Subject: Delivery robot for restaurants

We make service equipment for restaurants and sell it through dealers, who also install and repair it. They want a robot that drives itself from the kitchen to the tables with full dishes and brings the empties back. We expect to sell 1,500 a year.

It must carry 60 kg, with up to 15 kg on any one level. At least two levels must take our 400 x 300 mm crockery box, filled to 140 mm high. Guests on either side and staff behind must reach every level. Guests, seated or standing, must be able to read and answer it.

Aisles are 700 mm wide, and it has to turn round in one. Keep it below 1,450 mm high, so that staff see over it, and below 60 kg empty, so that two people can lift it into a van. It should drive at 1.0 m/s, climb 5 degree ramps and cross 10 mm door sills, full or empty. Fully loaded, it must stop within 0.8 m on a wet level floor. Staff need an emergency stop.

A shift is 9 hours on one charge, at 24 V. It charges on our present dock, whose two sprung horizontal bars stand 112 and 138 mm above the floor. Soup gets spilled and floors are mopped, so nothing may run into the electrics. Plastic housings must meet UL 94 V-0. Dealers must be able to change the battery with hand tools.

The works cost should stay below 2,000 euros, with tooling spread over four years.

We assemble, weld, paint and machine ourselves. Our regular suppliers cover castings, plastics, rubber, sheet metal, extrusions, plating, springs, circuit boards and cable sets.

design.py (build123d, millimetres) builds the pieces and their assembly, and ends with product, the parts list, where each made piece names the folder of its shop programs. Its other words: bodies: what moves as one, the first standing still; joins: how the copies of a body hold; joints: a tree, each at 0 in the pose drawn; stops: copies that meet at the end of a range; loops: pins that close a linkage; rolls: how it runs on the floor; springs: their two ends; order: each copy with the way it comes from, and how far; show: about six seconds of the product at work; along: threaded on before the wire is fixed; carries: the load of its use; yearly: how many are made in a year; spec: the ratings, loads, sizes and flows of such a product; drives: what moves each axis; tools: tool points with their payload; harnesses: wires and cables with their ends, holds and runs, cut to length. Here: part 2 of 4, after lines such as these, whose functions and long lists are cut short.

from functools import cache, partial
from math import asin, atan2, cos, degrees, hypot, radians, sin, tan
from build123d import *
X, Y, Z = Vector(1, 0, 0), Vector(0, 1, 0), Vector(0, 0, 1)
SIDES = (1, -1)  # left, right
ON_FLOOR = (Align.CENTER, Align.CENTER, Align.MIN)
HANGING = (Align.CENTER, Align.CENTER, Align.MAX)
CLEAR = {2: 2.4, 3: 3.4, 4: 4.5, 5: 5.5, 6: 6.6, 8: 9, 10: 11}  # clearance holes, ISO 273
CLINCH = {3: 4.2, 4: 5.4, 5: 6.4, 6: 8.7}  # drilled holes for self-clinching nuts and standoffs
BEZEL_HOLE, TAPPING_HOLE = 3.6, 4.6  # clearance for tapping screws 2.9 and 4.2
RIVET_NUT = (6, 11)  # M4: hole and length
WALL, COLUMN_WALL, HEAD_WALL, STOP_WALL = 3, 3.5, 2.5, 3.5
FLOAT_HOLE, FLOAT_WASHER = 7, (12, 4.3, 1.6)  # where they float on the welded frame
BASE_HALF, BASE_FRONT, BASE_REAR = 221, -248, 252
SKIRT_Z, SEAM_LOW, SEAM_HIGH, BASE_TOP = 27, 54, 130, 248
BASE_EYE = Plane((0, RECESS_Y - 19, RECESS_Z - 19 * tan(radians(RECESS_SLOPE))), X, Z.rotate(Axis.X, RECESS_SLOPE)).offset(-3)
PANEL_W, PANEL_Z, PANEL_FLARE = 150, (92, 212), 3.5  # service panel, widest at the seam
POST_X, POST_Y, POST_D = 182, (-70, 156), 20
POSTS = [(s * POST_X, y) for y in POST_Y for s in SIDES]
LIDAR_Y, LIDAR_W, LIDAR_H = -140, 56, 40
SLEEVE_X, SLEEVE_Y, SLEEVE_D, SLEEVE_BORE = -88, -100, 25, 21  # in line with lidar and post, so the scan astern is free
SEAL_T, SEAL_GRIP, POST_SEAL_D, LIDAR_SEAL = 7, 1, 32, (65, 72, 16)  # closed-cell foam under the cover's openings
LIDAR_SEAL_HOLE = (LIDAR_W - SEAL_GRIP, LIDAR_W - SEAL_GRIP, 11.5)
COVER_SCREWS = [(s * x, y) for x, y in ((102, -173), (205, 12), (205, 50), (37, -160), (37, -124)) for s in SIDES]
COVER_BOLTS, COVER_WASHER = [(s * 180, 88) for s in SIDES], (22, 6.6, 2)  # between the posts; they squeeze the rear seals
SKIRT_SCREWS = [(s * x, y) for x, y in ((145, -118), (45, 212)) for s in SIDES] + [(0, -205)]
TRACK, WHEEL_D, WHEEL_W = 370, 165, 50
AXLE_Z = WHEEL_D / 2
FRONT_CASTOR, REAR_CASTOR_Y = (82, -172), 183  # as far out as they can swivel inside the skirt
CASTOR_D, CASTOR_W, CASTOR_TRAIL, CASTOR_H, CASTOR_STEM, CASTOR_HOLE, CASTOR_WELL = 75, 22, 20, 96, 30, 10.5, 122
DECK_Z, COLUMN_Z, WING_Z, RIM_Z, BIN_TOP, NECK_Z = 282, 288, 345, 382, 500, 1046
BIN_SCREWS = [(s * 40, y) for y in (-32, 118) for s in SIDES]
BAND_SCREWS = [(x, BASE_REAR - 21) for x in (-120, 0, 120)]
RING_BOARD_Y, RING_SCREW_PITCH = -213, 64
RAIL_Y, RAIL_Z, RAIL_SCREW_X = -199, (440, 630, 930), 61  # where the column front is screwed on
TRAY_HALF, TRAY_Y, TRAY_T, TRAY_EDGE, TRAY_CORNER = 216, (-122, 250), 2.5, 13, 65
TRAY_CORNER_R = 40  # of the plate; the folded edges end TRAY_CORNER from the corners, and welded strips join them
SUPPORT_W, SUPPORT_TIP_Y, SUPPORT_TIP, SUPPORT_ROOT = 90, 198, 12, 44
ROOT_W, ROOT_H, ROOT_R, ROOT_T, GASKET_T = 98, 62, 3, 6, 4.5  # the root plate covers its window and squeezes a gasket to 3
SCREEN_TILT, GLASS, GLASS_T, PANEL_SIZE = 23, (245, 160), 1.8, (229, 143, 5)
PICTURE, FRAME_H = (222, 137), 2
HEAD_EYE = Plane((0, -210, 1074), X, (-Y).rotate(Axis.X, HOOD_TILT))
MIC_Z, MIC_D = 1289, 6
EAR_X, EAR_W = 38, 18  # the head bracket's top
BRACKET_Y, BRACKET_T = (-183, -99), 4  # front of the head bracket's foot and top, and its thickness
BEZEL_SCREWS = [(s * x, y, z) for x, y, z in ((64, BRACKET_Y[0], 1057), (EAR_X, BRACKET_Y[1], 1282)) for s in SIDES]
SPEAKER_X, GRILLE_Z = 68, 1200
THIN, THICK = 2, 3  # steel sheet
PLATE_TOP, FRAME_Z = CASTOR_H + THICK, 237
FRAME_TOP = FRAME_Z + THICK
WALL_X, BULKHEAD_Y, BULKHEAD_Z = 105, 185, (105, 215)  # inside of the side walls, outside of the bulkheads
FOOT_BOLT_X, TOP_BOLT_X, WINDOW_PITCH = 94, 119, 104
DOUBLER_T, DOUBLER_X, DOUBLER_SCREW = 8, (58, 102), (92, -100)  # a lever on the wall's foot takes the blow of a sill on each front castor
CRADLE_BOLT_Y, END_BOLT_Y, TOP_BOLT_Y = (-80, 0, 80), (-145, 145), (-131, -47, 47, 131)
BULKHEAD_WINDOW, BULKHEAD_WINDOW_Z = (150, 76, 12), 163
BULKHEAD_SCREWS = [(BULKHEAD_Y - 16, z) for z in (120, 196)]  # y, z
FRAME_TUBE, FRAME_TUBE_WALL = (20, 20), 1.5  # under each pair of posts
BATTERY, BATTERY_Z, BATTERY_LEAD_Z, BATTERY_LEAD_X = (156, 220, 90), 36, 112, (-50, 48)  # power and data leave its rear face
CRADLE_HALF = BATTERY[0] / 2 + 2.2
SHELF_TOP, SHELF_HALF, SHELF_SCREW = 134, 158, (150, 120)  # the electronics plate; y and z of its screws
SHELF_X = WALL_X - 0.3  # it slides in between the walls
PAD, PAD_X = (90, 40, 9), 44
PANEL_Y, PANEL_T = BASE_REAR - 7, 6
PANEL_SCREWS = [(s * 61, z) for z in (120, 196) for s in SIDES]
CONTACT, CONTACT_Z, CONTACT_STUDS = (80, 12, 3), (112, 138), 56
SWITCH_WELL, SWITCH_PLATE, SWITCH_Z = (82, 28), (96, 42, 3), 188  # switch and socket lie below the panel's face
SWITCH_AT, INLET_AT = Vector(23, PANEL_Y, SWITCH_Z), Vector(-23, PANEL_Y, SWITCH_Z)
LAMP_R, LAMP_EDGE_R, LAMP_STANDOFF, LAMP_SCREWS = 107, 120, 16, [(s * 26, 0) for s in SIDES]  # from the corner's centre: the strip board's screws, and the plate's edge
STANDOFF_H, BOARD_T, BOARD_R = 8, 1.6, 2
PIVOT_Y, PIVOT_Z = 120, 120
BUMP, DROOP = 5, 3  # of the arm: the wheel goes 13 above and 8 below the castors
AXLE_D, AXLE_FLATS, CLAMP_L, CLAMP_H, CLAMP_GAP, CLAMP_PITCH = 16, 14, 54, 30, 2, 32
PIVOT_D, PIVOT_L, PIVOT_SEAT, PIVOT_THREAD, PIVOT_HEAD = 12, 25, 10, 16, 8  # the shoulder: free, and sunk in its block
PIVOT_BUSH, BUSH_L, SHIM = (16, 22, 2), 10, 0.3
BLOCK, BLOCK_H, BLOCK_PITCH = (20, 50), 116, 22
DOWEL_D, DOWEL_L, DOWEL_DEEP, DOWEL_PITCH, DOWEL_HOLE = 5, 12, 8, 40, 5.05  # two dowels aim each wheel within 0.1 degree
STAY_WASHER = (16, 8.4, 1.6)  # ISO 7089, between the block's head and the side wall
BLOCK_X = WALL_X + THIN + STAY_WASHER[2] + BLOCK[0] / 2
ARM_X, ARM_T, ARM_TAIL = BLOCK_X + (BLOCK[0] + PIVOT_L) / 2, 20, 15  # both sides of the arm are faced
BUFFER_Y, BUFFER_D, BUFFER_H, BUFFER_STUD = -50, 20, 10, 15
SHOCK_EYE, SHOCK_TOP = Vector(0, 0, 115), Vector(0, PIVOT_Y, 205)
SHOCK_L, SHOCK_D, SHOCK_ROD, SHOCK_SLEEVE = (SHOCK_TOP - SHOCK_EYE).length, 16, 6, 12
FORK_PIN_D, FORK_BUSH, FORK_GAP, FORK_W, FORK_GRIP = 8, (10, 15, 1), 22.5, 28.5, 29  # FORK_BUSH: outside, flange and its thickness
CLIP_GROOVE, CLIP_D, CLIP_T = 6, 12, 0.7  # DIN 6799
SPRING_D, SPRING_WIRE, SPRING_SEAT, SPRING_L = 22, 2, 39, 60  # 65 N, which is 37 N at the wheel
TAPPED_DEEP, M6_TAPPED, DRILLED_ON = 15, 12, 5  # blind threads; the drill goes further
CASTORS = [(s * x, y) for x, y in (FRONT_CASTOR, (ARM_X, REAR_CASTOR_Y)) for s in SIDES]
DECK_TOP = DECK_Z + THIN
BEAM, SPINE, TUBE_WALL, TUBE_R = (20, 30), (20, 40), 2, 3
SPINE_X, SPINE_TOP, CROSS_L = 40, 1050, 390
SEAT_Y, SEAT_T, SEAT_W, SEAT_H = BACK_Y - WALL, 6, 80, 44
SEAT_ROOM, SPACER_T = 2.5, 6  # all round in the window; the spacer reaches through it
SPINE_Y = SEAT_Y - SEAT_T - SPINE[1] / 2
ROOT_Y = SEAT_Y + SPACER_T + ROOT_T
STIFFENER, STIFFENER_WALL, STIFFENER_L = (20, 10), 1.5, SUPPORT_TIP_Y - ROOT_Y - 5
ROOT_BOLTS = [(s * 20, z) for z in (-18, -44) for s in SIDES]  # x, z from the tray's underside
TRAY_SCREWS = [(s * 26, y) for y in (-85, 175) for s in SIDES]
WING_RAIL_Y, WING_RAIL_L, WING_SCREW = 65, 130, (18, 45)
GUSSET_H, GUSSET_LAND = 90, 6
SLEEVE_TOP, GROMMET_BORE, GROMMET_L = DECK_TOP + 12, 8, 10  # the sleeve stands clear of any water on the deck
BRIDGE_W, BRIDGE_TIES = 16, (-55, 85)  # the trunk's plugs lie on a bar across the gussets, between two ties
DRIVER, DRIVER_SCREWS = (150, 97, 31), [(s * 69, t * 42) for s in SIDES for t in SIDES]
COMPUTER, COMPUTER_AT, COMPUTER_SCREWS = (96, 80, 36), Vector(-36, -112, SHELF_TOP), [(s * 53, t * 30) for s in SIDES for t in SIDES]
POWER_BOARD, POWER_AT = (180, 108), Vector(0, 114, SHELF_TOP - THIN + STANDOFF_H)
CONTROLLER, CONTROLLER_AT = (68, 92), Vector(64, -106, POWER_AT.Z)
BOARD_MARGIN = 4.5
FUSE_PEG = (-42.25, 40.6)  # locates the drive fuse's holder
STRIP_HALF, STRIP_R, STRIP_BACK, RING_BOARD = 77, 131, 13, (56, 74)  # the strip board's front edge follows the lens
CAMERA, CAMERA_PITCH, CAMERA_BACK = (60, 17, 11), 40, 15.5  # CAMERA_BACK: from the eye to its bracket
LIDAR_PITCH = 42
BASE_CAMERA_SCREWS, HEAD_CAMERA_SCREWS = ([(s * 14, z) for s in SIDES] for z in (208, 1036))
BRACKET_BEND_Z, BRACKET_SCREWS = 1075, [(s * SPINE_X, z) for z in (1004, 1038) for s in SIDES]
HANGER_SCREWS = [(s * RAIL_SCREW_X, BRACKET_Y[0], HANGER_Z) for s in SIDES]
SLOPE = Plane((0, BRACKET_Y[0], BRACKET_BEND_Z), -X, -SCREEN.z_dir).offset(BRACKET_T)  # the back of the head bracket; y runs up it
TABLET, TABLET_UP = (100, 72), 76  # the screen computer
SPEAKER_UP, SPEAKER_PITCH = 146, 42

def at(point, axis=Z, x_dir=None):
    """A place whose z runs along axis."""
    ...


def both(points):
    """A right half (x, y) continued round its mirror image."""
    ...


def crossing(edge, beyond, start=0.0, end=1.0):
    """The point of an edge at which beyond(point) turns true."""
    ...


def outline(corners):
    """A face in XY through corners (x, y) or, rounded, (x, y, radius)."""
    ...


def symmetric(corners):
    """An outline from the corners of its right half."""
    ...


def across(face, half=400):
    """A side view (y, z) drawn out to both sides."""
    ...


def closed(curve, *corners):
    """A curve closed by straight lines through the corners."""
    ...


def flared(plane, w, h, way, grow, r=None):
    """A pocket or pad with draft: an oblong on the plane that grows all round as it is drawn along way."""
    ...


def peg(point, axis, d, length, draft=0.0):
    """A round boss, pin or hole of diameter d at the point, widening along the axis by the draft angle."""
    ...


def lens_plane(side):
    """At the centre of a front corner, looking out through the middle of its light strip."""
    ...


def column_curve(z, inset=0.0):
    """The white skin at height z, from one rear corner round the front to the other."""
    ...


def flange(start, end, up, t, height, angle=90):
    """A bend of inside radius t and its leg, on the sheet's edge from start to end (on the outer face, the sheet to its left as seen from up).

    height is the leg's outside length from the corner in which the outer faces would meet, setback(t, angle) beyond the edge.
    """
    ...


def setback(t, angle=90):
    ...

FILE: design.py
def folded(points, t):
    """The section of a folded sheet: one face runs through the points, the metal lies to its left, inside radii are t."""
    points = [Vector(p) for p in points]
    ways = [(b - a).normalized() for a, b in zip(points, points[1:])]
    near, far = [], []
    for p, a, b in zip(points, ways[:1] + ways, ways + ways[-1:]):
        q, turn = p + (a + b).rotate(Axis.Z, 90) * (t / (1 + a.dot(b))), a.cross(b).Z
        radii = (0, 0) if abs(turn) < 1e-6 else (2 * t, t) if turn > 0 else (t, 2 * t)
        near.append((p.X, p.Y, radii[0]))
        far.append((q.X, q.Y, radii[1]))
    return outline(near + far[::-1])


def holes(points, axis, d, depth):
    """Round holes that reach depth to either side of the points."""
    return [peg(Vector(p) - axis * depth, axis, d, 2 * depth) for p in points]


# ---------------------------------------------------------------- trays

def make_tray():
    x, front, rear = TRAY_HALF - setback(TRAY_T), TRAY_Y[0] + setback(TRAY_T), TRAY_Y[1] - setback(TRAY_T)
    a, b, c, r = TRAY_Y[0] + TRAY_CORNER, TRAY_Y[1] - TRAY_CORNER, TRAY_HALF - TRAY_CORNER, TRAY_CORNER_R
    with BuildPart() as tray:
        with BuildSketch():
            add(symmetric([(x, front, r), (x, rear, r)]))
        extrude(amount=TRAY_T)
        for edge in (((x, a), (x, b)), ((-x, b), (-x, a)), ((-c, front), (c, front)), ((c, rear), (-c, rear))):
            add(flange(*edge, Z, TRAY_T, TRAY_EDGE))
        add(holes(TRAY_SCREWS, Z, CLEAR[4], 5), mode=Mode.SUBTRACT)
    return tray.part


def make_tray_corner():
    """A bent strip beside the plate's edge, from one folded edge to the next; its origin is the centre of the corner's arc."""
    r, end = TRAY_CORNER_R, TRAY_CORNER_R + setback(TRAY_T) - TRAY_CORNER
    with BuildPart() as corner:
        with BuildSketch():
            add(outline([(r, end), (r + TRAY_T, end), (r + TRAY_T, r + TRAY_T, r + TRAY_T), (end, r + TRAY_T), (end, r), (r, r, r)]))
        extrude(amount=TRAY_EDGE)
    return corner.part


def tray_corner_places():
    inset = setback(TRAY_T) + TRAY_CORNER_R
    x, front, rear = TRAY_HALF - inset, TRAY_Y[0] + inset, TRAY_Y[1] - inset
    return [Pos(u, v, 0) * Rot(0, 0, 90 * k) for k, (u, v) in enumerate(((x, rear), (-x, rear), (-x, front), (x, front)))]


def make_tray_support():
    half = SUPPORT_W / 2
    with BuildPart() as support:
        with BuildSketch(Plane.XZ.offset(-SUPPORT_TIP_Y)):
            add(folded([(half, -SUPPORT_ROOT), (half, 0), (-half, 0), (-half, -SUPPORT_ROOT)], THIN))
        extrude(amount=SUPPORT_TIP_Y - ROOT_Y)
        sweep_line = Edge.make_tangent_arc((35, -SUPPORT_TIP), (-1, 0), (ROOT_Y - 1, -SUPPORT_ROOT + 2))
        add(across(Face(closed(sweep_line, (ROOT_Y - 1, -60), (SUPPORT_TIP_Y + 1, -60), (SUPPORT_TIP_Y + 1, -SUPPORT_TIP)))), mode=Mode.SUBTRACT)
        add(holes(TRAY_SCREWS, Z, CLINCH[4], 5), mode=Mode.SUBTRACT)
    return support.part


def root_layer(y, size, t, bore):
    """A plate on the four screws of a tray's root, from y forward."""
    with BuildPart() as plate:
        with BuildSketch(Plane.XZ.offset(-y)):
            with Locations((0, -ROOT_H / 2)):
                RectangleRounded(*size, ROOT_R)
            with Locations(*ROOT_BOLTS):
                Circle(bore / 2, mode=Mode.SUBTRACT)
        extrude(amount=t)
    return plate.part


def make_root_plate():
    return root_layer(ROOT_Y, (ROOT_W, ROOT_H), ROOT_T, CLEAR[6])


def make_root_spacer():
    return root_layer(SEAT_Y + SPACER_T, (SEAT_W, SEAT_H), SPACER_T, CLEAR[6] + 0.4)


def make_root_gasket():  # closed-cell foam
    with BuildPart() as gasket:
        with BuildSketch():
            RectangleRounded(ROOT_W, ROOT_H, ROOT_R)
            RectangleRounded(SEAT_W, SEAT_H, ROOT_R, mode=Mode.SUBTRACT)
        extrude(amount=GASKET_T)
    return gasket.part


# ---------------------------------------------------------------- deck and spine

def make_deck():
    with BuildPart() as deck:
        with BuildSketch():
            add(symmetric([(112, -232, 130), (212, -140, 120), (212, BASE_REAR - 10, 70)]))
            with Locations(*POSTS):
                Circle(CLEAR[8] / 2 + 0.5, mode=Mode.SUBTRACT)
            with Locations((SLEEVE_X, SLEEVE_Y)):
                Circle(SLEEVE_D / 2 + 1, mode=Mode.SUBTRACT)
            with Locations(*deck_nuts()):
                Circle(CLINCH[4] / 2, mode=Mode.SUBTRACT)
        extrude(amount=THIN)
    return deck.part


def tube(size, length, bores=(), wall=TUBE_WALL):
    """Rectangular tube along z."""
    with BuildPart() as piece:
        with BuildSketch():
            RectangleRounded(*size, TUBE_R)
            RectangleRounded(size[0] - 2 * wall, size[1] - 2 * wall, TUBE_R - wall, mode=Mode.SUBTRACT)
        extrude(amount=length)
        for point, axis, d in bores:
            add(holes([point], axis, d, wall + 1), mode=Mode.SUBTRACT)
    return piece.part


RUNNER_L = POST_Y[1] - POST_Y[0] - BEAM[0]
FOOT_L = POST_Y[0] - BEAM[0] / 2 - (SEAT_Y - SEAT_T)
GUSSET_AT, GUSSET_TOE, GUSSET_TIP = Vector(0, SEAT_Y - SEAT_T, DECK_TOP + BEAM[1]), Vector(0, FOOT_L - 5, GUSSET_LAND), Vector(0, GUSSET_LAND, GUSSET_H)
BRIDGE = Plane(GUSSET_AT + GUSSET_TOE * 0.6 + GUSSET_TIP * 0.4, X, (GUSSET_TIP - GUSSET_TOE).cross(X))
CROSS_BORES, FRAME_BORES = ([((0, s * high / 2, CROSS_L / 2 + t * POST_X), -Y * s, d) for t in SIDES for s, d in ((1, 14), (-1, CLEAR[8]))] for high in (BEAM[1], FRAME_TUBE[1]))
RUNNER_BORES = [((0, BEAM[1] / 2, POST_Y[1] - BEAM[0] / 2 - y), -Y, RIVET_NUT[0]) for x, y in BIN_SCREWS if x > 0]
FOOT_BORES = [((BEAM[0] / 2, 0, FOOT_L / 2), -X, 4.5)]  # vent
SPINE_BORES = [((0, -SPINE[1] / 2, z - DECK_TOP), Y, RIVET_NUT[0]) for x, z in BRACKET_SCREWS if x > 0]


def make_cross_tube():
    return tube(BEAM, CROSS_L, CROSS_BORES)


def make_frame_tube():
    return tube(FRAME_TUBE, CROSS_L, FRAME_BORES, FRAME_TUBE_WALL)


def make_runner():
    return tube(BEAM, RUNNER_L, RUNNER_BORES)


def make_foot_tube():
    return tube(BEAM, FOOT_L, FOOT_BORES)


def make_spine_tube():
    return tube(SPINE, SPINE_TOP - DECK_TOP, SPINE_BORES)


def make_tray_stiffener():
    return tube(STIFFENER, STIFFENER_L, wall=STIFFENER_WALL)


def make_gusset():
    with BuildPart() as gusset:
        with BuildSketch():
            add(outline([(8, 0), (GUSSET_TOE.Y, 0), (GUSSET_TOE.Y, GUSSET_LAND), (GUSSET_LAND, GUSSET_H), (0, GUSSET_H), (0, 8)]))
        extrude(amount=THICK)
    return gusset.part


def make_trunk_bridge():
    with BuildPart() as bridge:
        with BuildSketch():
            with Locations((sum(BRIDGE_TIES) / 2, 0)):
                RectangleRounded(BRIDGE_TIES[1] - BRIDGE_TIES[0] + 16, BRIDGE_W, 2)
            with Locations(*[(x, s * BRIDGE_W / 2) for x in BRIDGE_TIES for s in SIDES]):
                RectangleRounded(6, 6, 1, mode=Mode.SUBTRACT)  # notches keep the ties
        extrude(amount=THIN)
    return bridge.part


def make_tray_seat():
    return root_layer(SEAT_Y, (SEAT_W, SEAT_H), SEAT_T, 6)


def upright_slots(points, length):
    """Slots through an upright sheet that faces forward."""
    return [flared(Plane(Vector(p) + Y * 5, X, -Y), FLOAT_HOLE, length, -Y * 6, 0) for p in points]


def make_shell_rail():
    back, half = SPINE_Y - SPINE[1] / 2, RAIL_SCREW_X + 10
    with BuildPart() as rail:
        add(across(folded([(back, 20), (RAIL_Y, 20), (RAIL_Y, -20), (back, -20)], THIN), half))
        add(upright_slots(pairs(RAIL_SCREW_X, [RAIL_Y]), 11), mode=Mode.SUBTRACT)
    return rail.part


def wing_x(y, z):
    """The inside of the column front's left wing."""
    return crossing(column_curve(z, COLUMN_WALL), lambda p: p.Y > y, 0.5).X


@cache
def wing_rail_places():
    x = wing_x(WING_RAIL_Y, DECK_TOP) - 0.1
    splay = degrees(atan2(wing_x(WING_RAIL_Y + 50, DECK_TOP) - wing_x(WING_RAIL_Y - 50, DECK_TOP), 100))
    return [Pos(s * x, WING_RAIL_Y, DECK_TOP) * Rot(0, 0, 90 - s * (90 + splay)) for s in SIDES]


def wing_screws():
    return [(place * Pos(-WING_SCREW[0], s * WING_SCREW[1], WALL)).position for place in wing_rail_places() for s in SIDES]


def deck_nuts():
    return [(p.X, p.Y) for p in wing_screws()] + BAND_SCREWS


def wing_rail_section():
    lean = round(wing_x(WING_RAIL_Y, DECK_TOP + 20) - wing_x(WING_RAIL_Y, DECK_TOP), 1)
    return [(-26, 0), (0, 0), (lean, 20), (lean - WALL, 20), (-WALL - 0.3, WALL), (-26, WALL)]


def make_wing_rail():
    with BuildPart() as rail:
        with BuildSketch(Plane.XZ):
            add(outline(wing_rail_section()))
        extrude(amount=WING_RAIL_L / 2, both=True)
        add(holes([(-WING_SCREW[0], s * WING_SCREW[1]) for s in SIDES], Z, FLOAT_HOLE, WALL + 1), mode=Mode.SUBTRACT)
    return rail.part


def tapped(point, axis, d, pitch, deep=TAPPED_DEEP):
    """A blind tapped hole that runs from the point along the axis."""
    core = round(d - pitch + 0.01, 1)
    profile = [(0, -1), (d / 2, -1), (d / 2, deep), (core / 2, deep), (core / 2, deep + DRILLED_ON - core * 0.3), (0, deep + DRILLED_ON)]
    return at(point, axis) * turned(profile)


def turned(profile):
    """A solid of revolution about z from corners (r, z)."""
    return Solid.revolve(Plane.XZ * outline(profile), 360, Axis.Z)


def make_post():
    length = DECK_Z - FRAME_TOP
    with BuildPart() as post:
        Cylinder(POST_D / 2, length, align=ON_FLOOR)
        chamfer(post.edges().filter_by(GeomType.CIRCLE), 0.5)
        add([tapped((0, 0, 0), Z, 8, 1.25), tapped((0, 0, length), -Z, 8, 1.25)], mode=Mode.SUBTRACT)
    return post.part


def ring_of(outer, bore, height):
    with BuildPart() as ring:
        with BuildSketch():
            Circle(outer / 2)
            Circle(bore / 2, mode=Mode.SUBTRACT)
        extrude(amount=height)
    return ring.part


def make_cable_sleeve():
    return ring_of(SLEEVE_D, SLEEVE_BORE, SLEEVE_TOP - FRAME_TOP)  # it lines the hole in the deck


def make_post_seal():
    return ring_of(POST_SEAL_D, POST_D - SEAL_GRIP, SEAL_T)


def make_lidar_seal():
    with BuildPart() as seal:
        with BuildSketch():
            RectangleRounded(*LIDAR_SEAL)
            RectangleRounded(*LIDAR_SEAL_HOLE, mode=Mode.SUBTRACT)
        extrude(amount=SEAL_T)
    return seal.part


# ---------------------------------------------------------------- chassis

def corner_holes(size, centre=Vector()):
    """The four mounting holes of a board."""
    return [Vector(centre.X + s * (size[0] / 2 - BOARD_MARGIN), centre.Y + t * (size[1] / 2 - BOARD_MARGIN)) for s in SIDES for t in SIDES]


def pairs(x, ys, z=0):
    return [(s * x, y, z) for s in SIDES for y in ys]


def make_chassis_plate():
    def lamp_edge(along, out=LAMP_EDGE_R):
        p = lens_plane(1).from_local_coords((along, 0, out))
        return p.X, p.Y

    wheel, slot, wing, rear, tab_x = ARM_X + 13, WALL_X + 4, BLOCK_X + BLOCK[0] / 2, PANEL_Y - setback(THICK), PANEL_SCREWS[0][0]
    slot_y, corner_y, end, tab = CLAMP_L / 2 + 9, PIVOT_Y + BLOCK[1] / 2 + 8, BATTERY[1] / 2 + 2.5, 11
    plug_notch = [(*lamp_edge(along, out), 4) for along, out in ((-13, LAMP_EDGE_R), (-13, LAMP_R - 13), (13, LAMP_R - 13), (13, LAMP_EDGE_R))]
    with BuildPart() as plate:
        with BuildSketch():
            add(symmetric([(*lamp_edge(-66), 10), *plug_notch, (*lamp_edge(42), 10), (wheel, -100, 10), (wheel, -slot_y, 4), (slot, -slot_y, 5), (slot, slot_y, 5),
                           (wing, slot_y + 30, 10), (wing, corner_y, 6), (slot, corner_y, 8), (slot, BULKHEAD_Y + 10, 20), (tab_x + 24, rear - THICK, 10),
                           (tab_x + tab, rear - THICK, 2), (tab_x + tab, rear), (tab_x - tab, rear), (tab_x - tab, rear - THICK, 2)]))
            add(symmetric([(CRADLE_HALF, -end, 4), (CRADLE_HALF, end, 4), (68, end, 4), (68, BULKHEAD_Y - 5, 12)]), mode=Mode.SUBTRACT)  # the battery and its leads
        extrude(amount=THICK)
        for s in SIDES:
            add(flange((s * tab_x + tab, rear), (s * tab_x - tab, rear), Z, THICK, PANEL_Z[1] - 8 - CASTOR_H))
        add(holes([(x, PANEL_Y, z - CASTOR_H) for x, z in PANEL_SCREWS], Y, CLINCH[4], 4), mode=Mode.SUBTRACT)
        lamps = [(s * x, y) for x, y in (lamp_edge(along, LAMP_R) for along, _ in LAMP_SCREWS) for s in SIDES]
        for points, d in ((CASTORS[:2], CASTOR_HOLE), (SKIRT_SCREWS, CLINCH[4]), (lamps, CLINCH[3]), (pairs(FOOT_BOLT_X, CRADLE_BOLT_Y + END_BOLT_Y), CLEAR[5]),
                          (under_blocks(BLOCK_PITCH) + pairs(ARM_X, [BUFFER_Y]) + pairs(DOUBLER_SCREW[0], DOUBLER_SCREW[1:]), CLEAR[6]), (under_blocks(DOWEL_PITCH), DOWEL_HOLE)):
            add(holes(points, Z, d, 4), mode=Mode.SUBTRACT)
    return plate.part


def make_castor_doubler():
    (inner, outer), front, rear = DOUBLER_X, THIN + 1 - BULKHEAD_Y, DOUBLER_SCREW[1] + 10
    with BuildPart() as doubler:
        with BuildSketch():
            add(outline([(inner, front, 4), (outer, front, 4), (outer, rear, 4), (outer - 20, rear, 4), (outer - 20, -BATTERY[1] / 2 - 2, 6), (inner, END_BOLT_Y[0] + 9, 10)]))
            for place, d in ((FRONT_CASTOR, CLEAR[10]), (DOUBLER_SCREW, 6)):
                with Locations(place):
                    Circle(d / 2, mode=Mode.SUBTRACT)
            with Locations((outer, END_BOLT_Y[0])):
                SlotCenterToCenter(2 * (outer - FOOT_BOLT_X), 11, mode=Mode.SUBTRACT)  # clears the wall's end nut
        extrude(amount=DOUBLER_T / 2, both=True)
    return doubler.part


def make_side_wall():
    half, foot, top, notch = BULKHEAD_Y - setback(THIN), PLATE_TOP + setback(THIN), FRAME_Z - setback(THIN), FRAME_TUBE[0] + 4
    (near, far), ear = (abs(y) for y in POST_Y), FRONT_CASTOR[0] - 14
    with BuildPart() as wall:
        with BuildSketch(Plane.YZ.offset(WALL_X)):
            add(symmetric([(half, foot), (half, top)]))
            with Locations(*[(s * y, FRAME_Z) for y in POST_Y for s in SIDES]):
                RectangleRounded(notch, 2 * FRAME_TUBE[1] + 3, 3, mode=Mode.SUBTRACT)  # the frame tubes pass, either way round
            with Locations((0, 167)):
                with GridLocations(WINDOW_PITCH, 0, 3, 1):
                    RectangleRounded(80, 50, 16, mode=Mode.SUBTRACT)
            for places, d in ((BULKHEAD_SCREWS + [SHELF_SCREW], 5), ([(SHOCK_TOP.Y, SHOCK_TOP.Z)], CLEAR[8] + 0.5), ([(PIVOT_Y, PIVOT_Z)], PIVOT_D + 1)):  # the last clears the pivot bolt's tip
                with Locations(*[(s * y, z) for y, z in places for s in SIDES]):
                    Circle(d / 2, mode=Mode.SUBTRACT)
        extrude(amount=THIN)
        add(flange((WALL_X + THIN, half, foot), (WALL_X + THIN, -half, foot), -X, THIN, WALL_X + THIN - ear))
        with BuildSketch(Plane.XY.offset(PLATE_TOP)):
            with Locations((ear, 0)):
                RectangleRounded(2 * (FOOT_BOLT_X - 12 - ear), 2 * END_BOLT_Y[1] - 10, 8)  # the foot is wide only at its ends, over the castor
        extrude(amount=THIN, mode=Mode.SUBTRACT)
        for (x, y), d in ((FRONT_CASTOR, CLEAR[10] + 0.5), (DOUBLER_SCREW, CLEAR[6] + 0.9)):
            add(holes([(x, s * y, PLATE_TOP) for s in SIDES], Z, d, 3), mode=Mode.SUBTRACT)
        for a, b in ((far, near), (near, -near), (-near, -far)):
            add(flange((WALL_X, a - notch / 2, top), (WALL_X, b + notch / 2, top), X, THIN, TOP_BOLT_X + 11 - WALL_X))
        add(holes([(FOOT_BOLT_X, y, PLATE_TOP) for y in CRADLE_BOLT_Y + END_BOLT_Y] + [(TOP_BOLT_X, y, FRAME_Z) for y in TOP_BOLT_Y], Z, CLINCH[5], 3), mode=Mode.SUBTRACT)
    return wall.part


def make_bulkhead():
    with BuildPart() as bulkhead:
        with BuildSketch(Plane.XY.offset(BULKHEAD_Z[0])):
            add(folded([(-WALL_X, 26 - BULKHEAD_Y), (-WALL_X, -BULKHEAD_Y), (WALL_X, -BULKHEAD_Y), (WALL_X, 26 - BULKHEAD_Y)], THIN))
        extrude(amount=BULKHEAD_Z[1] - BULKHEAD_Z[0])
        with BuildSketch(Plane.XZ.offset(BULKHEAD_Y)):
            with Locations((0, BULKHEAD_WINDOW_Z)):
                RectangleRounded(*BULKHEAD_WINDOW)
            with Locations(*BASE_CAMERA_SCREWS):
                Circle(CLINCH[3] / 2)
        extrude(amount=-THIN, mode=Mode.SUBTRACT)
        add(holes([(s * WALL_X, -y, z) for y, z in BULKHEAD_SCREWS for s in SIDES], X, CLINCH[4], 3), mode=Mode.SUBTRACT)
    return bulkhead.part


def make_top_frame():
    with BuildPart() as frame:
        with BuildSketch():
            add(symmetric([(108, -181, 8), (198, -95, 20), (213, 5, 10), (213, 58, 10), (198, 172, 14)]))
            with Locations((0, 35)):
                RectangleRounded(180, 176, 20, mode=Mode.SUBTRACT)
            with Locations(*pairs(162, [16])):
                RectangleRounded(50, 116, 16, mode=Mode.SUBTRACT)
            with Locations(*COVER_BOLTS):
                Circle(CLINCH[6] / 2, mode=Mode.SUBTRACT)
            with Locations((SLEEVE_X, SLEEVE_Y), (0, LIDAR_Y)):
                Circle(SLEEVE_BORE / 2 + 0.5, mode=Mode.SUBTRACT)
            with Locations(*POSTS):
                Circle(CLEAR[8] / 2, mode=Mode.SUBTRACT)
            with Locations(*pairs(TOP_BOLT_X, TOP_BOLT_Y)):
                Circle(3, mode=Mode.SUBTRACT)
            with Locations(*LIDAR_SCREWS):
                Circle(CLEAR[3] / 2, mode=Mode.SUBTRACT)
            with Locations(*[p for p in BOARD_SCREWS + UNIT_SCREWS if p.Y < SLEEVE_Y and abs(p.X) > LIDAR_SEAL[0] / 2 + 4]):
                Circle(3.5, mode=Mode.SUBTRACT)  # a driver reaches the boards' screws
            with Locations(*COVER_SCREWS):
                Circle(1.5, mode=Mode.SUBTRACT)
        extrude(amount=THICK)
    return frame.part


def make_battery_cradle():
    x, floor, top, half = CRADLE_HALF + THIN, BATTERY_Z - THIN, CASTOR_H - THIN, BATTERY[1] / 2
    with BuildPart() as cradle:
        with BuildSketch(Plane.XZ):
            add(folded(both([(FOOT_BOLT_X + 10, top), (x, top), (x, floor)])[::-1], THIN))
        extrude(amount=half, both=True)
        with Locations(*[(0, s * half, top) for s in SIDES]):
            Box(4 * x, 2 * (half - CRADLE_BOLT_Y[-1] - 10), 4 * THIN, mode=Mode.SUBTRACT)  # the rims clear the doublers' screws
        for s in SIDES:
            add(flange((s * 60, s * half, floor), (-s * 60, s * half, floor), Z, THIN, 25))
        with BuildSketch(Plane.XY.offset(floor)):
            with GridLocations(0, 96, 1, 2):
                RectangleRounded(100, 70, 12)
        extrude(amount=THIN, mode=Mode.SUBTRACT)
        add(holes(pairs(FOOT_BOLT_X, CRADLE_BOLT_Y, top), Z, 6, 3), mode=Mode.SUBTRACT)
    return cradle.part


def make_battery_pad():
    with BuildPart() as pad:
        with BuildSketch():
            RectangleRounded(*PAD[:2], 5)
        extrude(amount=PAD[2])
    return pad.part


UNIT_SCREWS = [Vector(p) for p in DRIVER_SCREWS] + [Vector(COMPUTER_AT.X + x, COMPUTER_AT.Y + y) for x, y in COMPUTER_SCREWS]
POWER_SCREWS = [Vector(p) for p in (*pairs(72, [36]), *pairs(60, [-37]), (-17, 29), (24, 35), (2, -37))]  # each backs plugs or fuses
BOARD_SCREWS = [p + Y * POWER_AT.Y for p in POWER_SCREWS] + corner_holes(CONTROLLER, CONTROLLER_AT)
LIDAR_SCREWS = pairs(LIDAR_PITCH / 2, [LIDAR_Y + s * LIDAR_PITCH / 2 for s in SIDES])


def make_electronics_plate():
    with BuildPart() as plate:
        with BuildSketch(Plane.XZ):
            add(folded(both([(SHELF_X, SHELF_SCREW[1] - 9 - SHELF_TOP), (SHELF_X, 0)]), THIN))
        extrude(amount=SHELF_HALF, both=True)
        add(holes(UNIT_SCREWS, Z, CLINCH[4], 3) + holes(BOARD_SCREWS, Z, CLINCH[3], 3), mode=Mode.SUBTRACT)
        add(holes(pairs(WALL_X, [s * SHELF_SCREW[0] for s in SIDES], SHELF_SCREW[1] - SHELF_TOP), X, CLINCH[4], 3), mode=Mode.SUBTRACT)
        with BuildSketch(Plane.YZ):
            with Locations((PIVOT_Y, PIVOT_Z - SHELF_TOP - 4)):
                RectangleRounded(PIVOT_D + 2, PIVOT_D + 8, 4)  # clears the pivot bolts' tips
        extrude(amount=WALL_X, both=True, mode=Mode.SUBTRACT)
    return plate.part


def make_service_panel():
    with BuildPart() as panel:
        with BuildSketch(Plane.XZ.offset(-PANEL_Y)):
            add(symmetric([(PANEL_W / 2, PANEL_Z[0], 6), (PANEL_W / 2 + PANEL_FLARE, SEAM_HIGH, 20), (PANEL_W / 2, PANEL_Z[1], 6)]))
            with Locations(*PANEL_SCREWS):
                Circle(2.5, mode=Mode.SUBTRACT)
            with Locations(*pairs(CONTACT_STUDS / 2, CONTACT_Z)):
                Circle(CLEAR[4] / 2, mode=Mode.SUBTRACT)
            with Locations((0, SWITCH_Z)):
                RectangleRounded(*SWITCH_WELL, 6, mode=Mode.SUBTRACT)
        extrude(amount=-PANEL_T)
    return panel.part


def make_switch_plate():
    with BuildPart() as plate:
        with BuildSketch():
            RectangleRounded(*SWITCH_PLATE[:2], 6)
            with Locations((SWITCH_AT.X, 0)):
                Rectangle(19.2, 12.9, mode=Mode.SUBTRACT)
            with Locations((INLET_AT.X, 0)):
                Circle(8.1, mode=Mode.SUBTRACT)  # GX16 socket
        extrude(amount=SWITCH_PLATE[2])
    return plate.part


def make_charging_contact():
    with BuildPart() as contact:
        with BuildSketch():
            SlotOverall(*CONTACT[:2])
            with GridLocations(CONTACT_STUDS, 0, 2, 1):
                Circle(2, mode=Mode.SUBTRACT)
        extrude(amount=CONTACT[2])
    return contact.part


def camera_bracket(eye, foot_y, screws):
    """An upright foot ahead of foot_y, and a leg that lies behind the camera."""
    seat = eye.offset(-CAMERA_BACK)
    reach = (foot_y - THIN - seat.origin.Y) / seat.y_dir.Y
    way = 1 if reach > 0 else -1
    knee, tip = seat.from_local_coords((0, reach)), seat.from_local_coords((0, -way * 8))
    with BuildPart() as bracket:
        add(across(folded([(knee.Y, screws[0][1] + way * 7), (knee.Y, knee.Z), (tip.Y, tip.Z)][::way], THIN), CAMERA_PITCH / 2 + 7))
        with BuildSketch(seat):
            RectangleRounded(16, 10, 2)
            with GridLocations(CAMERA_PITCH, 0, 2, 1):
                Circle(CLEAR[3] / 2)
        extrude(amount=-THIN, mode=Mode.SUBTRACT)
        add(holes([(x, foot_y, z) for x, z in screws], Y, CLEAR[3], 3), mode=Mode.SUBTRACT)
    return bracket.part


def make_base_camera_bracket():
    return camera_bracket(BASE_EYE, -BULKHEAD_Y, BASE_CAMERA_SCREWS)


def make_head_camera_bracket():
    return camera_bracket(HEAD_EYE, BRACKET_Y[0], HEAD_CAMERA_SCREWS)


TABLET_SCREWS = corner_holes(TABLET, Vector(0, TABLET_UP))
SPEAKER_SCREWS = pairs(SPEAKER_X, [SPEAKER_UP + s * SPEAKER_PITCH / 2 for s in SIDES])

def make_head_bracket():
    knee = BRACKET_BEND_Z + (BRACKET_Y[1] - BRACKET_Y[0]) / tan(radians(SCREEN_TILT))
    with BuildPart() as bracket:
        add(across(folded([(BRACKET_Y[1], 1288), (BRACKET_Y[1], knee), (BRACKET_Y[0], BRACKET_BEND_Z), (BRACKET_Y[0], 995)], BRACKET_T), 86))
        with BuildSketch(SLOPE):
            with Locations((0, 216)):
                RectangleRounded(2 * EAR_X - EAR_W, 90, 8)  # between the ears, clear of the stop button
            with Locations(*pairs(EAR_X + EAR_W / 2 + 30, [230])):
                RectangleRounded(60, 80, 6)
            with Locations(*pairs(102, [-40])):
                RectangleRounded(60, 130, 6)
        extrude(amount=50, both=True, mode=Mode.SUBTRACT)
        with BuildSketch(SLOPE):
            with Locations((0, 19)):
                RectangleRounded(36, 22, 5)  # camera lead
            with Locations((0, TABLET_UP)):
                RectangleRounded(70, 50, 8)
            with Locations((0, 140)):
                RectangleRounded(70, 34, 8)  # display lead
            with Locations(*TABLET_SCREWS):
                Circle(CLINCH[3] / 2)
            with Locations(*SPEAKER_SCREWS):
                Circle(1.5)
        extrude(amount=-BRACKET_T, mode=Mode.SUBTRACT)
        for points, d in ((BEZEL_SCREWS, BEZEL_HOLE), (HANGER_SCREWS, TAPPING_HOLE), ([(x, BRACKET_Y[0], z) for x, z in HEAD_CAMERA_SCREWS], 3)):
            add(holes(points, Y, d, BRACKET_T + 1), mode=Mode.SUBTRACT)
        add(upright_slots([(x, BRACKET_Y[0], z) for x, z in BRACKET_SCREWS], 10), mode=Mode.SUBTRACT)
    return bracket.part


# ---------------------------------------------------------------- suspension

NOTCH_W, NOTCH_DEEP = AXLE_D + 0.2, (AXLE_FLATS - CLAMP_GAP) / 2
LUG_Z = AXLE_Z + CLAMP_GAP / 2
CLAMP_Z = LUG_Z - CLAMP_GAP
SHOCK_WAY = (SHOCK_TOP - SHOCK_EYE).normalized()
NOSE_Z = PLATE_TOP + BUFFER_H + round((PIVOT_Y - BUFFER_Y + BUFFER_D / 2) * sin(radians(DROOP)), 1)
PIVOT = Vector(0, PIVOT_Y, PIVOT_Z)
SHOCK_BUMP = round(SHOCK_L - (SHOCK_TOP - PIVOT - (SHOCK_EYE - PIVOT).rotate(Axis.X, -BUMP)).length, 1)
CASTOR_SEAT = 40
ARM_BORES = [(PIVOT_Y, PIVOT_Z, PIVOT_BUSH[0]), (SHOCK_EYE.Y, SHOCK_EYE.Z, FORK_BUSH[0])]


def under_blocks(pitch, z=0):
    return pairs(BLOCK_X, [PIVOT_Y + s * pitch / 2 for s in SIDES], z)


def arm_outline():
    """From the side (x is the robot's y, and y its z): a nose over the buffer, the shock absorber's eye over the axle's lug, the pivot's boss and the castor's seat."""
    tip, lug, boss, seat, tail = BUFFER_Y - 12, CLAMP_L / 2, 16, REAR_CASTOR_Y - CASTOR_SEAT / 2, REAR_CASTOR_Y + CASTOR_SEAT / 2
    return outline([(tip, NOSE_Z, 2), (-lug, NOSE_Z, 8), (-lug, LUG_Z), (lug, LUG_Z), (lug, LUG_Z + 5, 2), (PIVOT_Y - 20, PIVOT_Z - boss, 40), (seat, PIVOT_Z - boss, 5), (seat, CASTOR_H),
                    (tail, CASTOR_H), (tail, CASTOR_H + ARM_TAIL, 3), (seat + 4, CASTOR_H + ARM_TAIL, 6), (seat - 3, PIVOT_Z + 6, 10), (PIVOT_Y, PIVOT_Z + boss + 1, 40),
                    (lug - 5, SHOCK_EYE.Z - 3, 10), (8, NOSE_Z + 10, 12), (tip, NOSE_Z + 10, 4)])


def make_swing_arm():
    with BuildPart() as arm:
        with BuildSketch():
            add(arm_outline())
            for y, z, d in ARM_BORES:
                with Locations((y, z)):
                    Circle(d / 2, mode=Mode.SUBTRACT)
            with Locations((0, LUG_Z)):
                Rectangle(NOTCH_W, 2 * NOTCH_DEEP, mode=Mode.SUBTRACT)  # takes the flats of the motor's axle
        extrude(amount=ARM_T)
        chamfer(arm.edges().filter_by(GeomType.CIRCLE).filter_by(lambda e: e.is_closed), 0.5)
        add([tapped((s * CLAMP_PITCH / 2, LUG_Z, ARM_T / 2), Y, 8, 1.25) for s in SIDES], mode=Mode.SUBTRACT)
        add(holes([(REAR_CASTOR_Y, CASTOR_H, ARM_T / 2)], Y, CASTOR_HOLE, ARM_TAIL + 1), mode=Mode.SUBTRACT)
    return arm.part


def make_axle_clamp():
    with BuildPart() as clamp:
        Box(CLAMP_L, ARM_T, CLAMP_H, align=HANGING)
        Box(NOTCH_W, ARM_T, NOTCH_DEEP, align=HANGING, mode=Mode.SUBTRACT)
        with GridLocations(CLAMP_PITCH, 0, 2, 1):
            Hole(CLEAR[8] / 2)
    return clamp.part


def make_pivot_block():
    pivot = PIVOT_Z - PLATE_TOP
    dowel_hole = turned([(0, -1), (DOWEL_D / 2, -1), (DOWEL_D / 2, DOWEL_DEEP + 1), (0, DOWEL_DEEP + 2)])
    with BuildPart() as block:
        Box(*BLOCK, BLOCK_H, align=ON_FLOOR)
        add(holes([(0, 0, pivot)], X, 10, BLOCK[0]) + holes([(0, 0, SHOCK_TOP.Z - PLATE_TOP)], X, STAY_WASHER[1], BLOCK[0]), mode=Mode.SUBTRACT)
        add(holes([(BLOCK[0] / 2, 0, pivot)], X, PIVOT_D, PIVOT_SEAT), mode=Mode.SUBTRACT)  # H8 seat: the shoulder takes the bending
        add([tapped((0, s * BLOCK_PITCH / 2, 0), Z, 6, 1, M6_TAPPED) for s in SIDES], mode=Mode.SUBTRACT)
        add([Pos(0, s * DOWEL_PITCH / 2) * dowel_hole for s in SIDES], mode=Mode.SUBTRACT)  # H7
    return block.part


# ---------------------------------------------------------------- boards

def bare_board(size, screws):
    with BuildPart() as board:
        with BuildSketch():
            RectangleRounded(*size, BOARD_R)
            with Locations(*screws):
                Circle(1.6, mode=Mode.SUBTRACT)
        extrude(amount=BOARD_T)
    return board.part


RING_SCREWS = [(0, s * RING_SCREW_PITCH / 2) for s in SIDES]


def make_power_board():
    with BuildPart() as board:
        add(bare_board(POWER_BOARD, POWER_SCREWS))
        with Locations(FUSE_PEG):
            Hole(1.2)
    return board.part


def make_controller_board():
    return bare_board(CONTROLLER, corner_holes(CONTROLLER))


def strip_outline():
    end = STRIP_R * cos(asin(STRIP_HALF / STRIP_R)) - LAMP_R
    return Face(closed(Edge.make_three_point_arc((STRIP_HALF, end), (0, STRIP_R - LAMP_R), (-STRIP_HALF, end)), (-STRIP_HALF, -STRIP_BACK), (STRIP_HALF, -STRIP_BACK)))


def make_strip_led_board():
    with BuildPart() as board:
        with BuildSketch():
            add(strip_outline())
            with Locations(*LAMP_SCREWS):
                Circle(1.6, mode=Mode.SUBTRACT)
        extrude(amount=BOARD_T)
    return board.part


def make_ring_led_board():
    return bare_board(RING_BOARD, RING_SCREWS)


# ---------------------------------------------------------------- bought units

RIM_D, STATOR_D, BEARING_AT = 136, 118, 18  # hub motor: z runs outward along the axle, y up
AXLE_SEAT = ARM_X + ARM_T / 2 - TRACK / 2
LEAD_X, LEAD_Y, LEAD_Z = 121, 5, AXLE_Z + 14  # where the motor's leads leave the elbow on the axle's end


def make_hub_stator():
    with BuildPart() as stator:
        add(turned([(0, AXLE_SEAT - ARM_T - 2), (AXLE_D / 2, AXLE_SEAT - ARM_T - 2), (AXLE_D / 2, AXLE_SEAT), (10, AXLE_SEAT), (10, -23), (8.5, -23), (8.5, -13),
                    (11, -13), (11, -2), (42, -2), (42, -12), (STATOR_D / 2, -12), (STATOR_D / 2, 12), (42, 12), (42, 2), (11, 2), (11, 13), (8.5, 13), (8.5, 22.5), (0, 22.5)]))
        with PolarLocations(STATOR_D / 2 - 5, 27):
            Box(12, 3, 24, mode=Mode.SUBTRACT)  # winding slots
        with Locations(*[(0, s * (AXLE_FLATS / 2 + 2), AXLE_SEAT) for s in SIDES]):
            Box(AXLE_D, 4, ARM_T + 2, align=HANGING, mode=Mode.SUBTRACT)
        with Locations((0, 3, LEAD_X - TRACK / 2 + 1)):
            Box(20, 22, 16)
    return stator.part


def make_hub_rotor():
    gap = STATOR_D / 2 + 0.6
    with BuildPart() as rotor:
        add(turned([(11, -25), (24, -25), (28, -22), (RIM_D / 2, -22), (RIM_D / 2, 22), (28, 22), (24, 25), (0, 25), (0, 23), (17.5, 23), (17.5, 13), (22, 13),
                    (22, 19), (63, 19), (63, 13), (gap, 13), (gap, -13), (63, -13), (63, -19), (22, -19), (22, -13), (17.5, -13), (17.5, -23), (11, -23)]))
        with Locations((0, 0, 22)):
            with PolarLocations(63, 6):
                Cylinder(3, 2, align=ON_FLOOR)  # cover screws
    return rotor.part


def make_drive_tyre():
    r, half = WHEEL_D / 2, WHEEL_W / 2
    grooves = [p for z in (-8, 8) for p in ((r, z - 1.2), (r - 2, z - 0.8), (r - 2, z + 0.8), (r, z + 1.2))]
    with BuildPart() as tyre:
        add(turned([(RIM_D / 2, -half), (r, -half, 9), *grooves, (r, half, 9), (RIM_D / 2, half)]))
    return tyre.part


def make_castor_stem():
    with BuildPart() as stem:
        add(turned([(0, CASTOR_H - 17), (9, CASTOR_H - 17), (9, CASTOR_H - 14.1), (6, CASTOR_H - 14.1), (6, CASTOR_H - 8), (19, CASTOR_H - 8),
                    (19, CASTOR_H, 3), (5, CASTOR_H), (5, CASTOR_H + CASTOR_STEM), (0, CASTOR_H + CASTOR_STEM)]))
    return stem.part


def make_castor_fork():
    with BuildPart() as fork:
        add(across(outline([(-13, CASTOR_H - 9), (-13, CASTOR_H - 22), (CASTOR_TRAIL - 6, CASTOR_D / 2 - 9, 7), (CASTOR_TRAIL + 11, CASTOR_D / 2 - 9, 7), (13, CASTOR_H - 9)]), CASTOR_W / 2 + 4.5))
        Box(CASTOR_W + 4, 100, CASTOR_H - 14, align=ON_FLOOR, mode=Mode.SUBTRACT)
        add(peg((0, 0, CASTOR_H - 14), Z, 42, 6))
        add(holes([(0, CASTOR_TRAIL, CASTOR_D / 2)], X, 8, CASTOR_W / 2 + 6))
        add(peg((0, 0, CASTOR_H - 15), Z, 12.1, 10), mode=Mode.SUBTRACT)
    return fork.part


def make_castor_wheel():
    r, half = CASTOR_D / 2, CASTOR_W / 2
    side = [(4.05, half + 1.8), (9, half + 1.8), (10, half - 4), (r - 9, half - 4), (r - 8, half), (r, half, 6)]
    with BuildPart() as wheel:
        add(turned(side + [(c[0], -c[1], *c[2:]) for c in reversed(side)]))
    return wheel.part


def make_buffer():
    with BuildPart() as buffer:
        Cylinder(BUFFER_D / 2, BUFFER_H, align=ON_FLOOR)
        Cylinder(3, BUFFER_STUD, align=HANGING)
    return buffer.part


def flanged_bush(bore, outside, flange_d, flange_t):
    with BuildPart() as bush:
        add(turned([(bore / 2 + 0.03, flange_t - BUSH_L), (outside / 2, flange_t - BUSH_L), (outside / 2, 0), (flange_d / 2, 0), (flange_d / 2, flange_t), (bore / 2 + 0.03, flange_t)]))
    return bush.part


BUMPER_Z, BUMPER_L = SPRING_SEAT + 4, 10  # shock absorber: z runs from the fork's pin to the upper eye


def make_shock_rod():
    bridge, seat, spigot = SPRING_SEAT - 9, SPRING_D / 2 + 1, SPRING_D / 2 - SPRING_WIRE - 0.2
    with BuildPart() as rod:
        add(across(symmetric([(SHOCK_D / 2, -SHOCK_D / 2, SHOCK_D / 2), (SHOCK_D / 2, bridge + 6)]), FORK_W / 2))
        Box(FORK_GAP, 2 * SHOCK_D, 2 * bridge, mode=Mode.SUBTRACT)
        add(holes([(0, 0, 0)], X, FORK_PIN_D, FORK_W), mode=Mode.SUBTRACT)
        add(turned([(0, bridge + 6), (seat, bridge + 6), (seat, SPRING_SEAT), (spigot, SPRING_SEAT), (spigot, BUMPER_Z), (SHOCK_ROD / 2, BUMPER_Z), (SHOCK_ROD / 2, 100), (0, 100)]))
    return rod.part


def make_shock_body():
    mouth, seat, r, eye = BUMPER_Z + BUMPER_L + SHOCK_BUMP, SPRING_SEAT + SPRING_L, SHOCK_D / 2, SHOCK_SLEEVE / 2 + 3
    with BuildPart() as body:
        add(turned([(0, 115), (SHOCK_ROD / 2 + 0.03, 115), (SHOCK_ROD / 2 + 0.03, mouth), (r, mouth), (r, seat), (SPRING_D / 2 + 1, seat), (SPRING_D / 2 + 1, seat + 3), (r, seat + 3),
                    (r, SHOCK_L - 16), (5, SHOCK_L - 13), (5, SHOCK_L), (0, SHOCK_L)]))
        add(holes([(0, 0, SHOCK_L)], X, 2 * eye, r))
        add(holes([(0, 0, SHOCK_L)], X, SHOCK_SLEEVE + 0.06, SHOCK_D), mode=Mode.SUBTRACT)
    return body.part


def make_shock_sleeve():  # the bolt clamps it, and the upper eye turns on it
    half = [(4.05, PIVOT_L / 2), (SHOCK_D / 2, PIVOT_L / 2), (SHOCK_D / 2, SHOCK_D / 2 + 0.4), (SHOCK_SLEEVE / 2, SHOCK_D / 2 + 0.4)]
    with BuildPart() as sleeve:
        add(turned(half + [(r, -z) for r, z in reversed(half)]))
    return sleeve.part


def make_suspension_spring():
    return ring_of(SPRING_D, SPRING_D - 2 * SPRING_WIRE, SPRING_L)


def make_fork_pin():
    r, groove, land = FORK_PIN_D / 2 - 0.02, -FORK_GRIP, -FORK_GRIP - CLIP_T - 0.05
    with BuildPart() as pin:
        add(turned([(0, land - 1.5), (r - 0.5, land - 1.5), (r, land - 1), (r, land), (CLIP_GROOVE / 2, land), (CLIP_GROOVE / 2, groove), (r, groove), (r, 0), (6, 0), (6, 2), (0, 2)]))
    return pin.part


def make_pivot_bolt():
    r, shoulder = PIVOT_D / 2 - 0.015, PIVOT_L + PIVOT_SEAT
    with BuildPart() as bolt:  # ISO 7379, f9
        add(turned([(0, -shoulder - PIVOT_THREAD), (5, -shoulder - PIVOT_THREAD), (5, -shoulder), (r, -shoulder), (r, 0), (9, 0), (9, PIVOT_HEAD), (0, PIVOT_HEAD)]))
        with BuildSketch(Plane.XY.offset(PIVOT_HEAD)):
            RegularPolygon(3, 6, major_radius=False)
        extrude(amount=-5, mode=Mode.SUBTRACT)
    return bolt.part


def make_battery():
    with BuildPart() as battery:
        Box(*BATTERY, align=ON_FLOOR)
        fillet(battery.edges(), 4)
        add([peg((x, BATTERY[1] / 2, BATTERY_LEAD_Z - BATTERY_Z), Y, 14, 2) for x in BATTERY_LEAD_X])  # grommets
        add(flared(Plane((-14, BATTERY[1] / 2, BATTERY_LEAD_Z - BATTERY_Z), X, Y), 48, 18, Y * 10, 0, 3))  # cap of the main fuse, which lies ahead of the lead
    return battery.part


def sockets(table):
    """Top-entry sockets from rows (x, y, z of the mouth, length along x, along y): their bodies and their mouths."""
    def block(x, y, z, w, h, deep):
        return Solid.make_box(w, h, deep, Plane((x - w / 2, y - h / 2, z - deep)))

    return [block(x, y, z, w + 2, h + 2, min(z, 8)) for x, y, z, w, h in table.values()], [block(*row, 4) for row in table.values()]


DRIVER_SOCKETS = {"left phases": (62, -12, 19, 6, 12), "right phases": (-62, -12, 19, 6, 12), "left encoder": (62, 12, 19, 5, 16), "right encoder": (-62, 12, 19, 5, 16),
                  "supply": (-25, 30, 33, 16, 8.5), "can": (30, -36, 33, 10, 6), "logic": (32, 34, 33, 7.6, 6), "halt": (-28, -36, 33, 6.2, 5.6)}
COMPUTER_SOCKETS = {"lan": (36, 16, 38, 14, 13.5), "supply": (-10, 30, 38, 7.6, 6), "serial": (36, -14, 38, 10, 6), "lidar": (6, -28, 38, 10, 5), "camera": (-20, -30, 38, 6.6, 4.6)}
TABLET_SOCKETS = {"supply": (-22, -26, 9, 7.6, 6), "camera": (24, -24, 7, 6.6, 4.6), "display": (0, 14, 7, 27, 3.6), "microphone": (22, 28, 7, 4, 4.6),
                  "left speaker": (-38, 16, 8, 6, 5), "right speaker": (38, 16, 8, 6, 5)}
AERIAL_PLUG = (44, -6)


def make_motor_driver():
    bodies, mouths = sockets(DRIVER_SOCKETS)
    with BuildPart() as driver:
        Box(*DRIVER[:2], 3, align=ON_FLOOR)
        Box(DRIVER[0] - 6, 64, 16, align=ON_FLOOR)
        Box(DRIVER[0] - 54, DRIVER[1], DRIVER[2], align=ON_FLOOR)
        with Locations((0, -4, DRIVER[2])):
            with GridLocations(8, 0, 10, 1):
                Box(4, 40, 4, align=HANGING, mode=Mode.SUBTRACT)  # cooling ribs
        add(bodies)
        add(mouths + holes(DRIVER_SCREWS, Z, CLEAR[4], 4), mode=Mode.SUBTRACT)
    return driver.part


def make_navigation_computer():
    bodies, mouths = sockets(COMPUTER_SOCKETS)
    with BuildPart() as computer:
        Box(*COMPUTER, align=ON_FLOOR)
        Box(COMPUTER[0] + 20, COMPUTER[1], 3, align=ON_FLOOR)
        with Locations((-12, 0, COMPUTER[2])):
            with GridLocations(7, 0, 9, 1):
                Box(4, 40, 6, align=HANGING, mode=Mode.SUBTRACT)  # cooling ribs
        add(bodies)
        add(mouths + holes(COMPUTER_SCREWS, Z, CLEAR[4], 4), mode=Mode.SUBTRACT)
    return computer.part


def make_screen_computer():
    bodies, mouths = sockets(TABLET_SOCKETS)
    with BuildPart() as computer:
        add(bare_board(TABLET, corner_holes(TABLET)))
        with Locations((0, -2, BOARD_T)):
            Box(40, 18, 6, align=ON_FLOOR)  # heat sink
        with Locations((0, 10 - TABLET[1] / 2, BOARD_T)):
            Box(16, 20, 15, align=ON_FLOOR)  # RJ45
        with Locations((0, -TABLET[1] / 2, 9)):
            Box(13.8, 7, 13.2, mode=Mode.SUBTRACT)
        with Locations(*pairs(AERIAL_PLUG[0], AERIAL_PLUG[1:], BOARD_T)):
            Cylinder(1, 1.2, align=ON_FLOOR)  # U.FL
        add(bodies)
        add(mouths, mode=Mode.SUBTRACT)
    return computer.part


DISPLAY_SOCKET = (0, 24, -PANEL_SIZE[2] - 4)


def make_display():
    with BuildPart() as display:
        with BuildSketch():
            RectangleRounded(*GLASS, 4)
        extrude(amount=GLASS_T)
        add(flared(Plane.XY.offset(GLASS_T), *GLASS, Z * FRAME_H, -FRAME_H, 4))
        add(flared(Plane.XY.offset(GLASS_T), *PICTURE, Z * FRAME_H, FRAME_H, 1), mode=Mode.SUBTRACT)
        Box(*PANEL_SIZE, align=HANGING)
        with Locations(DISPLAY_SOCKET):
            Box(29, 5.6, 4, align=ON_FLOOR)
            Box(27, 3.6, 3, align=ON_FLOOR, mode=Mode.SUBTRACT)
    return display.part


def make_depth_camera():
    with BuildPart() as camera:
        with BuildSketch():
            RectangleRounded(*CAMERA[:2], 4)
        extrude(amount=CAMERA[2])
        with Locations(*[(x, 0, CAMERA[2]) for x in (-20, -6, 6, 20)]):
            Hole(3.5, 0.6)
        with GridLocations(CAMERA_PITCH, 0, 2, 1):
            Cylinder(1.5, 6, align=ON_FLOOR, mode=Mode.SUBTRACT)
        Box(6.6, 4.6, 3.2, align=ON_FLOOR, mode=Mode.SUBTRACT)
    return camera.part


def make_lidar():
    with BuildPart() as lidar:
        with BuildSketch():
            RectangleRounded(LIDAR_W, LIDAR_W, 12)
        extrude(amount=14)
        add(turned([(0, 14), (26, 14), (26, 20), (25, 20), (25, 33), (26, 33), (26, LIDAR_H, 3), (0, LIDAR_H)]))
        with GridLocations(LIDAR_PITCH, LIDAR_PITCH, 2, 2):
            Cylinder(1.5, 7, align=ON_FLOOR, mode=Mode.SUBTRACT)
        Box(10, 5, 5, align=ON_FLOOR, mode=Mode.SUBTRACT)
    return lidar.part


def make_speaker():
    with BuildPart() as speaker:
        with BuildSketch():
            RectangleRounded(32, 32, 4)
        extrude(amount=14)
        with BuildSketch():
            SlotCenterToCenter(SPEAKER_PITCH, 9, rotation=90)
            with GridLocations(0, SPEAKER_PITCH, 1, 2):
                Circle(CLEAR[3] / 2, mode=Mode.SUBTRACT)
        extrude(amount=2)
        add(peg((0, 0, 11), Z, 12, 3, 68), mode=Mode.SUBTRACT)  # cone
    return speaker.part


def make_antenna():
    with BuildPart() as antenna:
        Box(8, 40, 1, align=ON_FLOOR)
    return antenna.part


def make_microphone():
    with BuildPart() as microphone:
        Cylinder(MIC_D / 2, 4, align=ON_FLOOR)
    return microphone.part


def make_stop_button():  # drawn as one piece; its head pushes in, latches and twists free
    with BuildPart() as button:
        add(turned([(0, -24), (10, -24), (10, -11), (11, -11), (11, 0), (15, 0), (15, 3), (9, 4), (9, 10), (19, 11), (19, 19, 5), (0, 21)]))
    return button.part


def make_power_switch():  # drawn as one piece; its rocker tilts
    with BuildPart() as switch:
        Box(19, 12.7, 11, align=HANGING)
        Box(21, 15, 2, align=ON_FLOOR)
        with BuildSketch(Plane.XZ):
            add(outline([(-8.3, 2), (8.3, 2), (8.3, 5.1), (-8.3, 3)]))
            add([outline([(s * 9.5, -SWITCH_PLATE[2] - 0.05), (s * 10.1, -SWITCH_PLATE[2] - 0.05), (s * 9.5, -9)]) for s in SIDES])  # catches
        extrude(amount=5, both=True)
        with Locations(*pairs(3.5, [0], -11)):
            Box(0.8, 4.8, 6.1, align=HANGING)
    return switch.part


def make_charge_socket():
    with BuildPart() as socket:
        add(turned([(0, -14), (6, -14), (6, -10), (8, -10), (8, 0), (9.5, 0), (9.5, 2), (7.5, 2), (7.5, 5), (6.2, 5), (6.2, -4), (0, -4)]))
        with Locations((0, 0, -4)):
            with PolarLocations(3, 3):
                Cylinder(1.2, 7, align=ON_FLOOR)
    return socket.part


def make_edge_trim():  # a U profile, pushed on all round the window
    w, h, r = BULKHEAD_WINDOW
    with BuildPart() as trim:
        for grow, half, mode in ((4, THIN / 2 + 1.2, Mode.ADD), (5, THIN / 2, Mode.SUBTRACT), (0, THIN / 2, Mode.ADD), (-1.5, THIN + 2, Mode.SUBTRACT)):
            with BuildSketch():
                RectangleRounded(w + 2 * grow, h + 2 * grow, r + grow)
            extrude(amount=half, both=True, mode=mode)
    return trim.part


def make_trunk_grommet():  # its slit is left out
    r = SLEEVE_BORE / 2 + 0.2
    with BuildPart() as grommet:
        add(turned([(GROMMET_BORE / 2, 3 - GROMMET_L), (r - 1, 3 - GROMMET_L), (r, 5 - GROMMET_L), (r, 0), (SLEEVE_D / 2, 0), (SLEEVE_D / 2, 1.5), (GROMMET_BORE / 2, 3)]))
    return grommet.part


def make_tie_mount():
    with BuildPart() as mount:
        Box(19, 19, 1.2, align=ON_FLOOR)
        Box(8, 8, 4.5, align=ON_FLOOR)
        with Locations((0, 0, 1.2)):
            Box(8, 4.4, 1.8, align=ON_FLOOR, mode=Mode.SUBTRACT)
    return mount.part


# ---------------------------------------------------------------- standard parts

HEADS = {"ISO4762": {6: (10, 6, 5), 8: (13, 8, 6)}, "ISO7380": {3: (5.7, 1.65, 2), 4: (7.6, 2.2, 2.5), 5: (9.5, 2.75, 3)},
         "ISO10642": {3: (6.72, 1.86, 2)}, "TAPPING": {2.9: (5.5, 2.4, 2), 4.2: (8, 3.4, 3)}}  # across, high, key


@cache
def screw(name):
    """A screw by its standard's name; the origin is under the head, or on top of a countersunk one."""
    kind, size = name.split()
    d, length = (float(v) for v in size.lstrip("M").split("x"))
    across_head, high, key = HEADS[kind][d]
    r, top = across_head / 2, 0 if kind == "ISO10642" else high
    tip = [(0.1 * d, -length), (d / 2, 0.8 * d - length)] if kind == "TAPPING" else [(0.4 * d, -length), (d / 2, 0.1 * d - length)]
    head = {"ISO10642": [(d / 2, -high), (r, 0)], "ISO4762": [(d / 2, 0), (r, 0), (r, high, 0.1 * d)]}.get(kind, [(d / 2, 0), (r, 0), (r, 0.2 * high), (0.75 * r, 0.8 * high, 0.6 * d), (0.42 * r + 0.3, high)])
    with BuildPart() as part:
        add(turned([(0, -length), *tip, *head, (0, top)]))
        with BuildSketch(Plane.XY.offset(top)):
            RegularPolygon(key / 2, 6, major_radius=False)
        extrude(amount=-0.6 * high, mode=Mode.SUBTRACT)
    return part.part


def nut(d, flats, high, collar=0):
    with BuildPart() as part:
        with BuildSketch():
            RegularPolygon(flats / 2, 6, major_radius=False)
        extrude(amount=high)
        if collar:
            Cylinder(flats / 2 - 1, high + collar, align=ON_FLOOR)
        Cylinder(d / 2, high + collar, align=ON_FLOOR, mode=Mode.SUBTRACT)
    return part.part


def clinch_nut(d, shank, body, high):
    with BuildPart() as part:
        add(turned([(d / 2, -0.9), (shank / 2, -0.9), (shank / 2, 0), (body / 2, 0), (body / 2, high), (d / 2, high)]))
    return part.part


def dowel(d, length):
    with BuildPart() as part:
        Cylinder(d / 2, length, align=ON_FLOOR)
        chamfer(part.edges().filter_by(GeomType.CIRCLE), 0.1 * d)
    return part.part


def stud(d, length):
    with BuildPart() as part:
        Cylinder(d / 2, length, align=ON_FLOOR)
        chamfer(part.edges().sort_by(Axis.Z)[-1], 0.45)
    return part.part
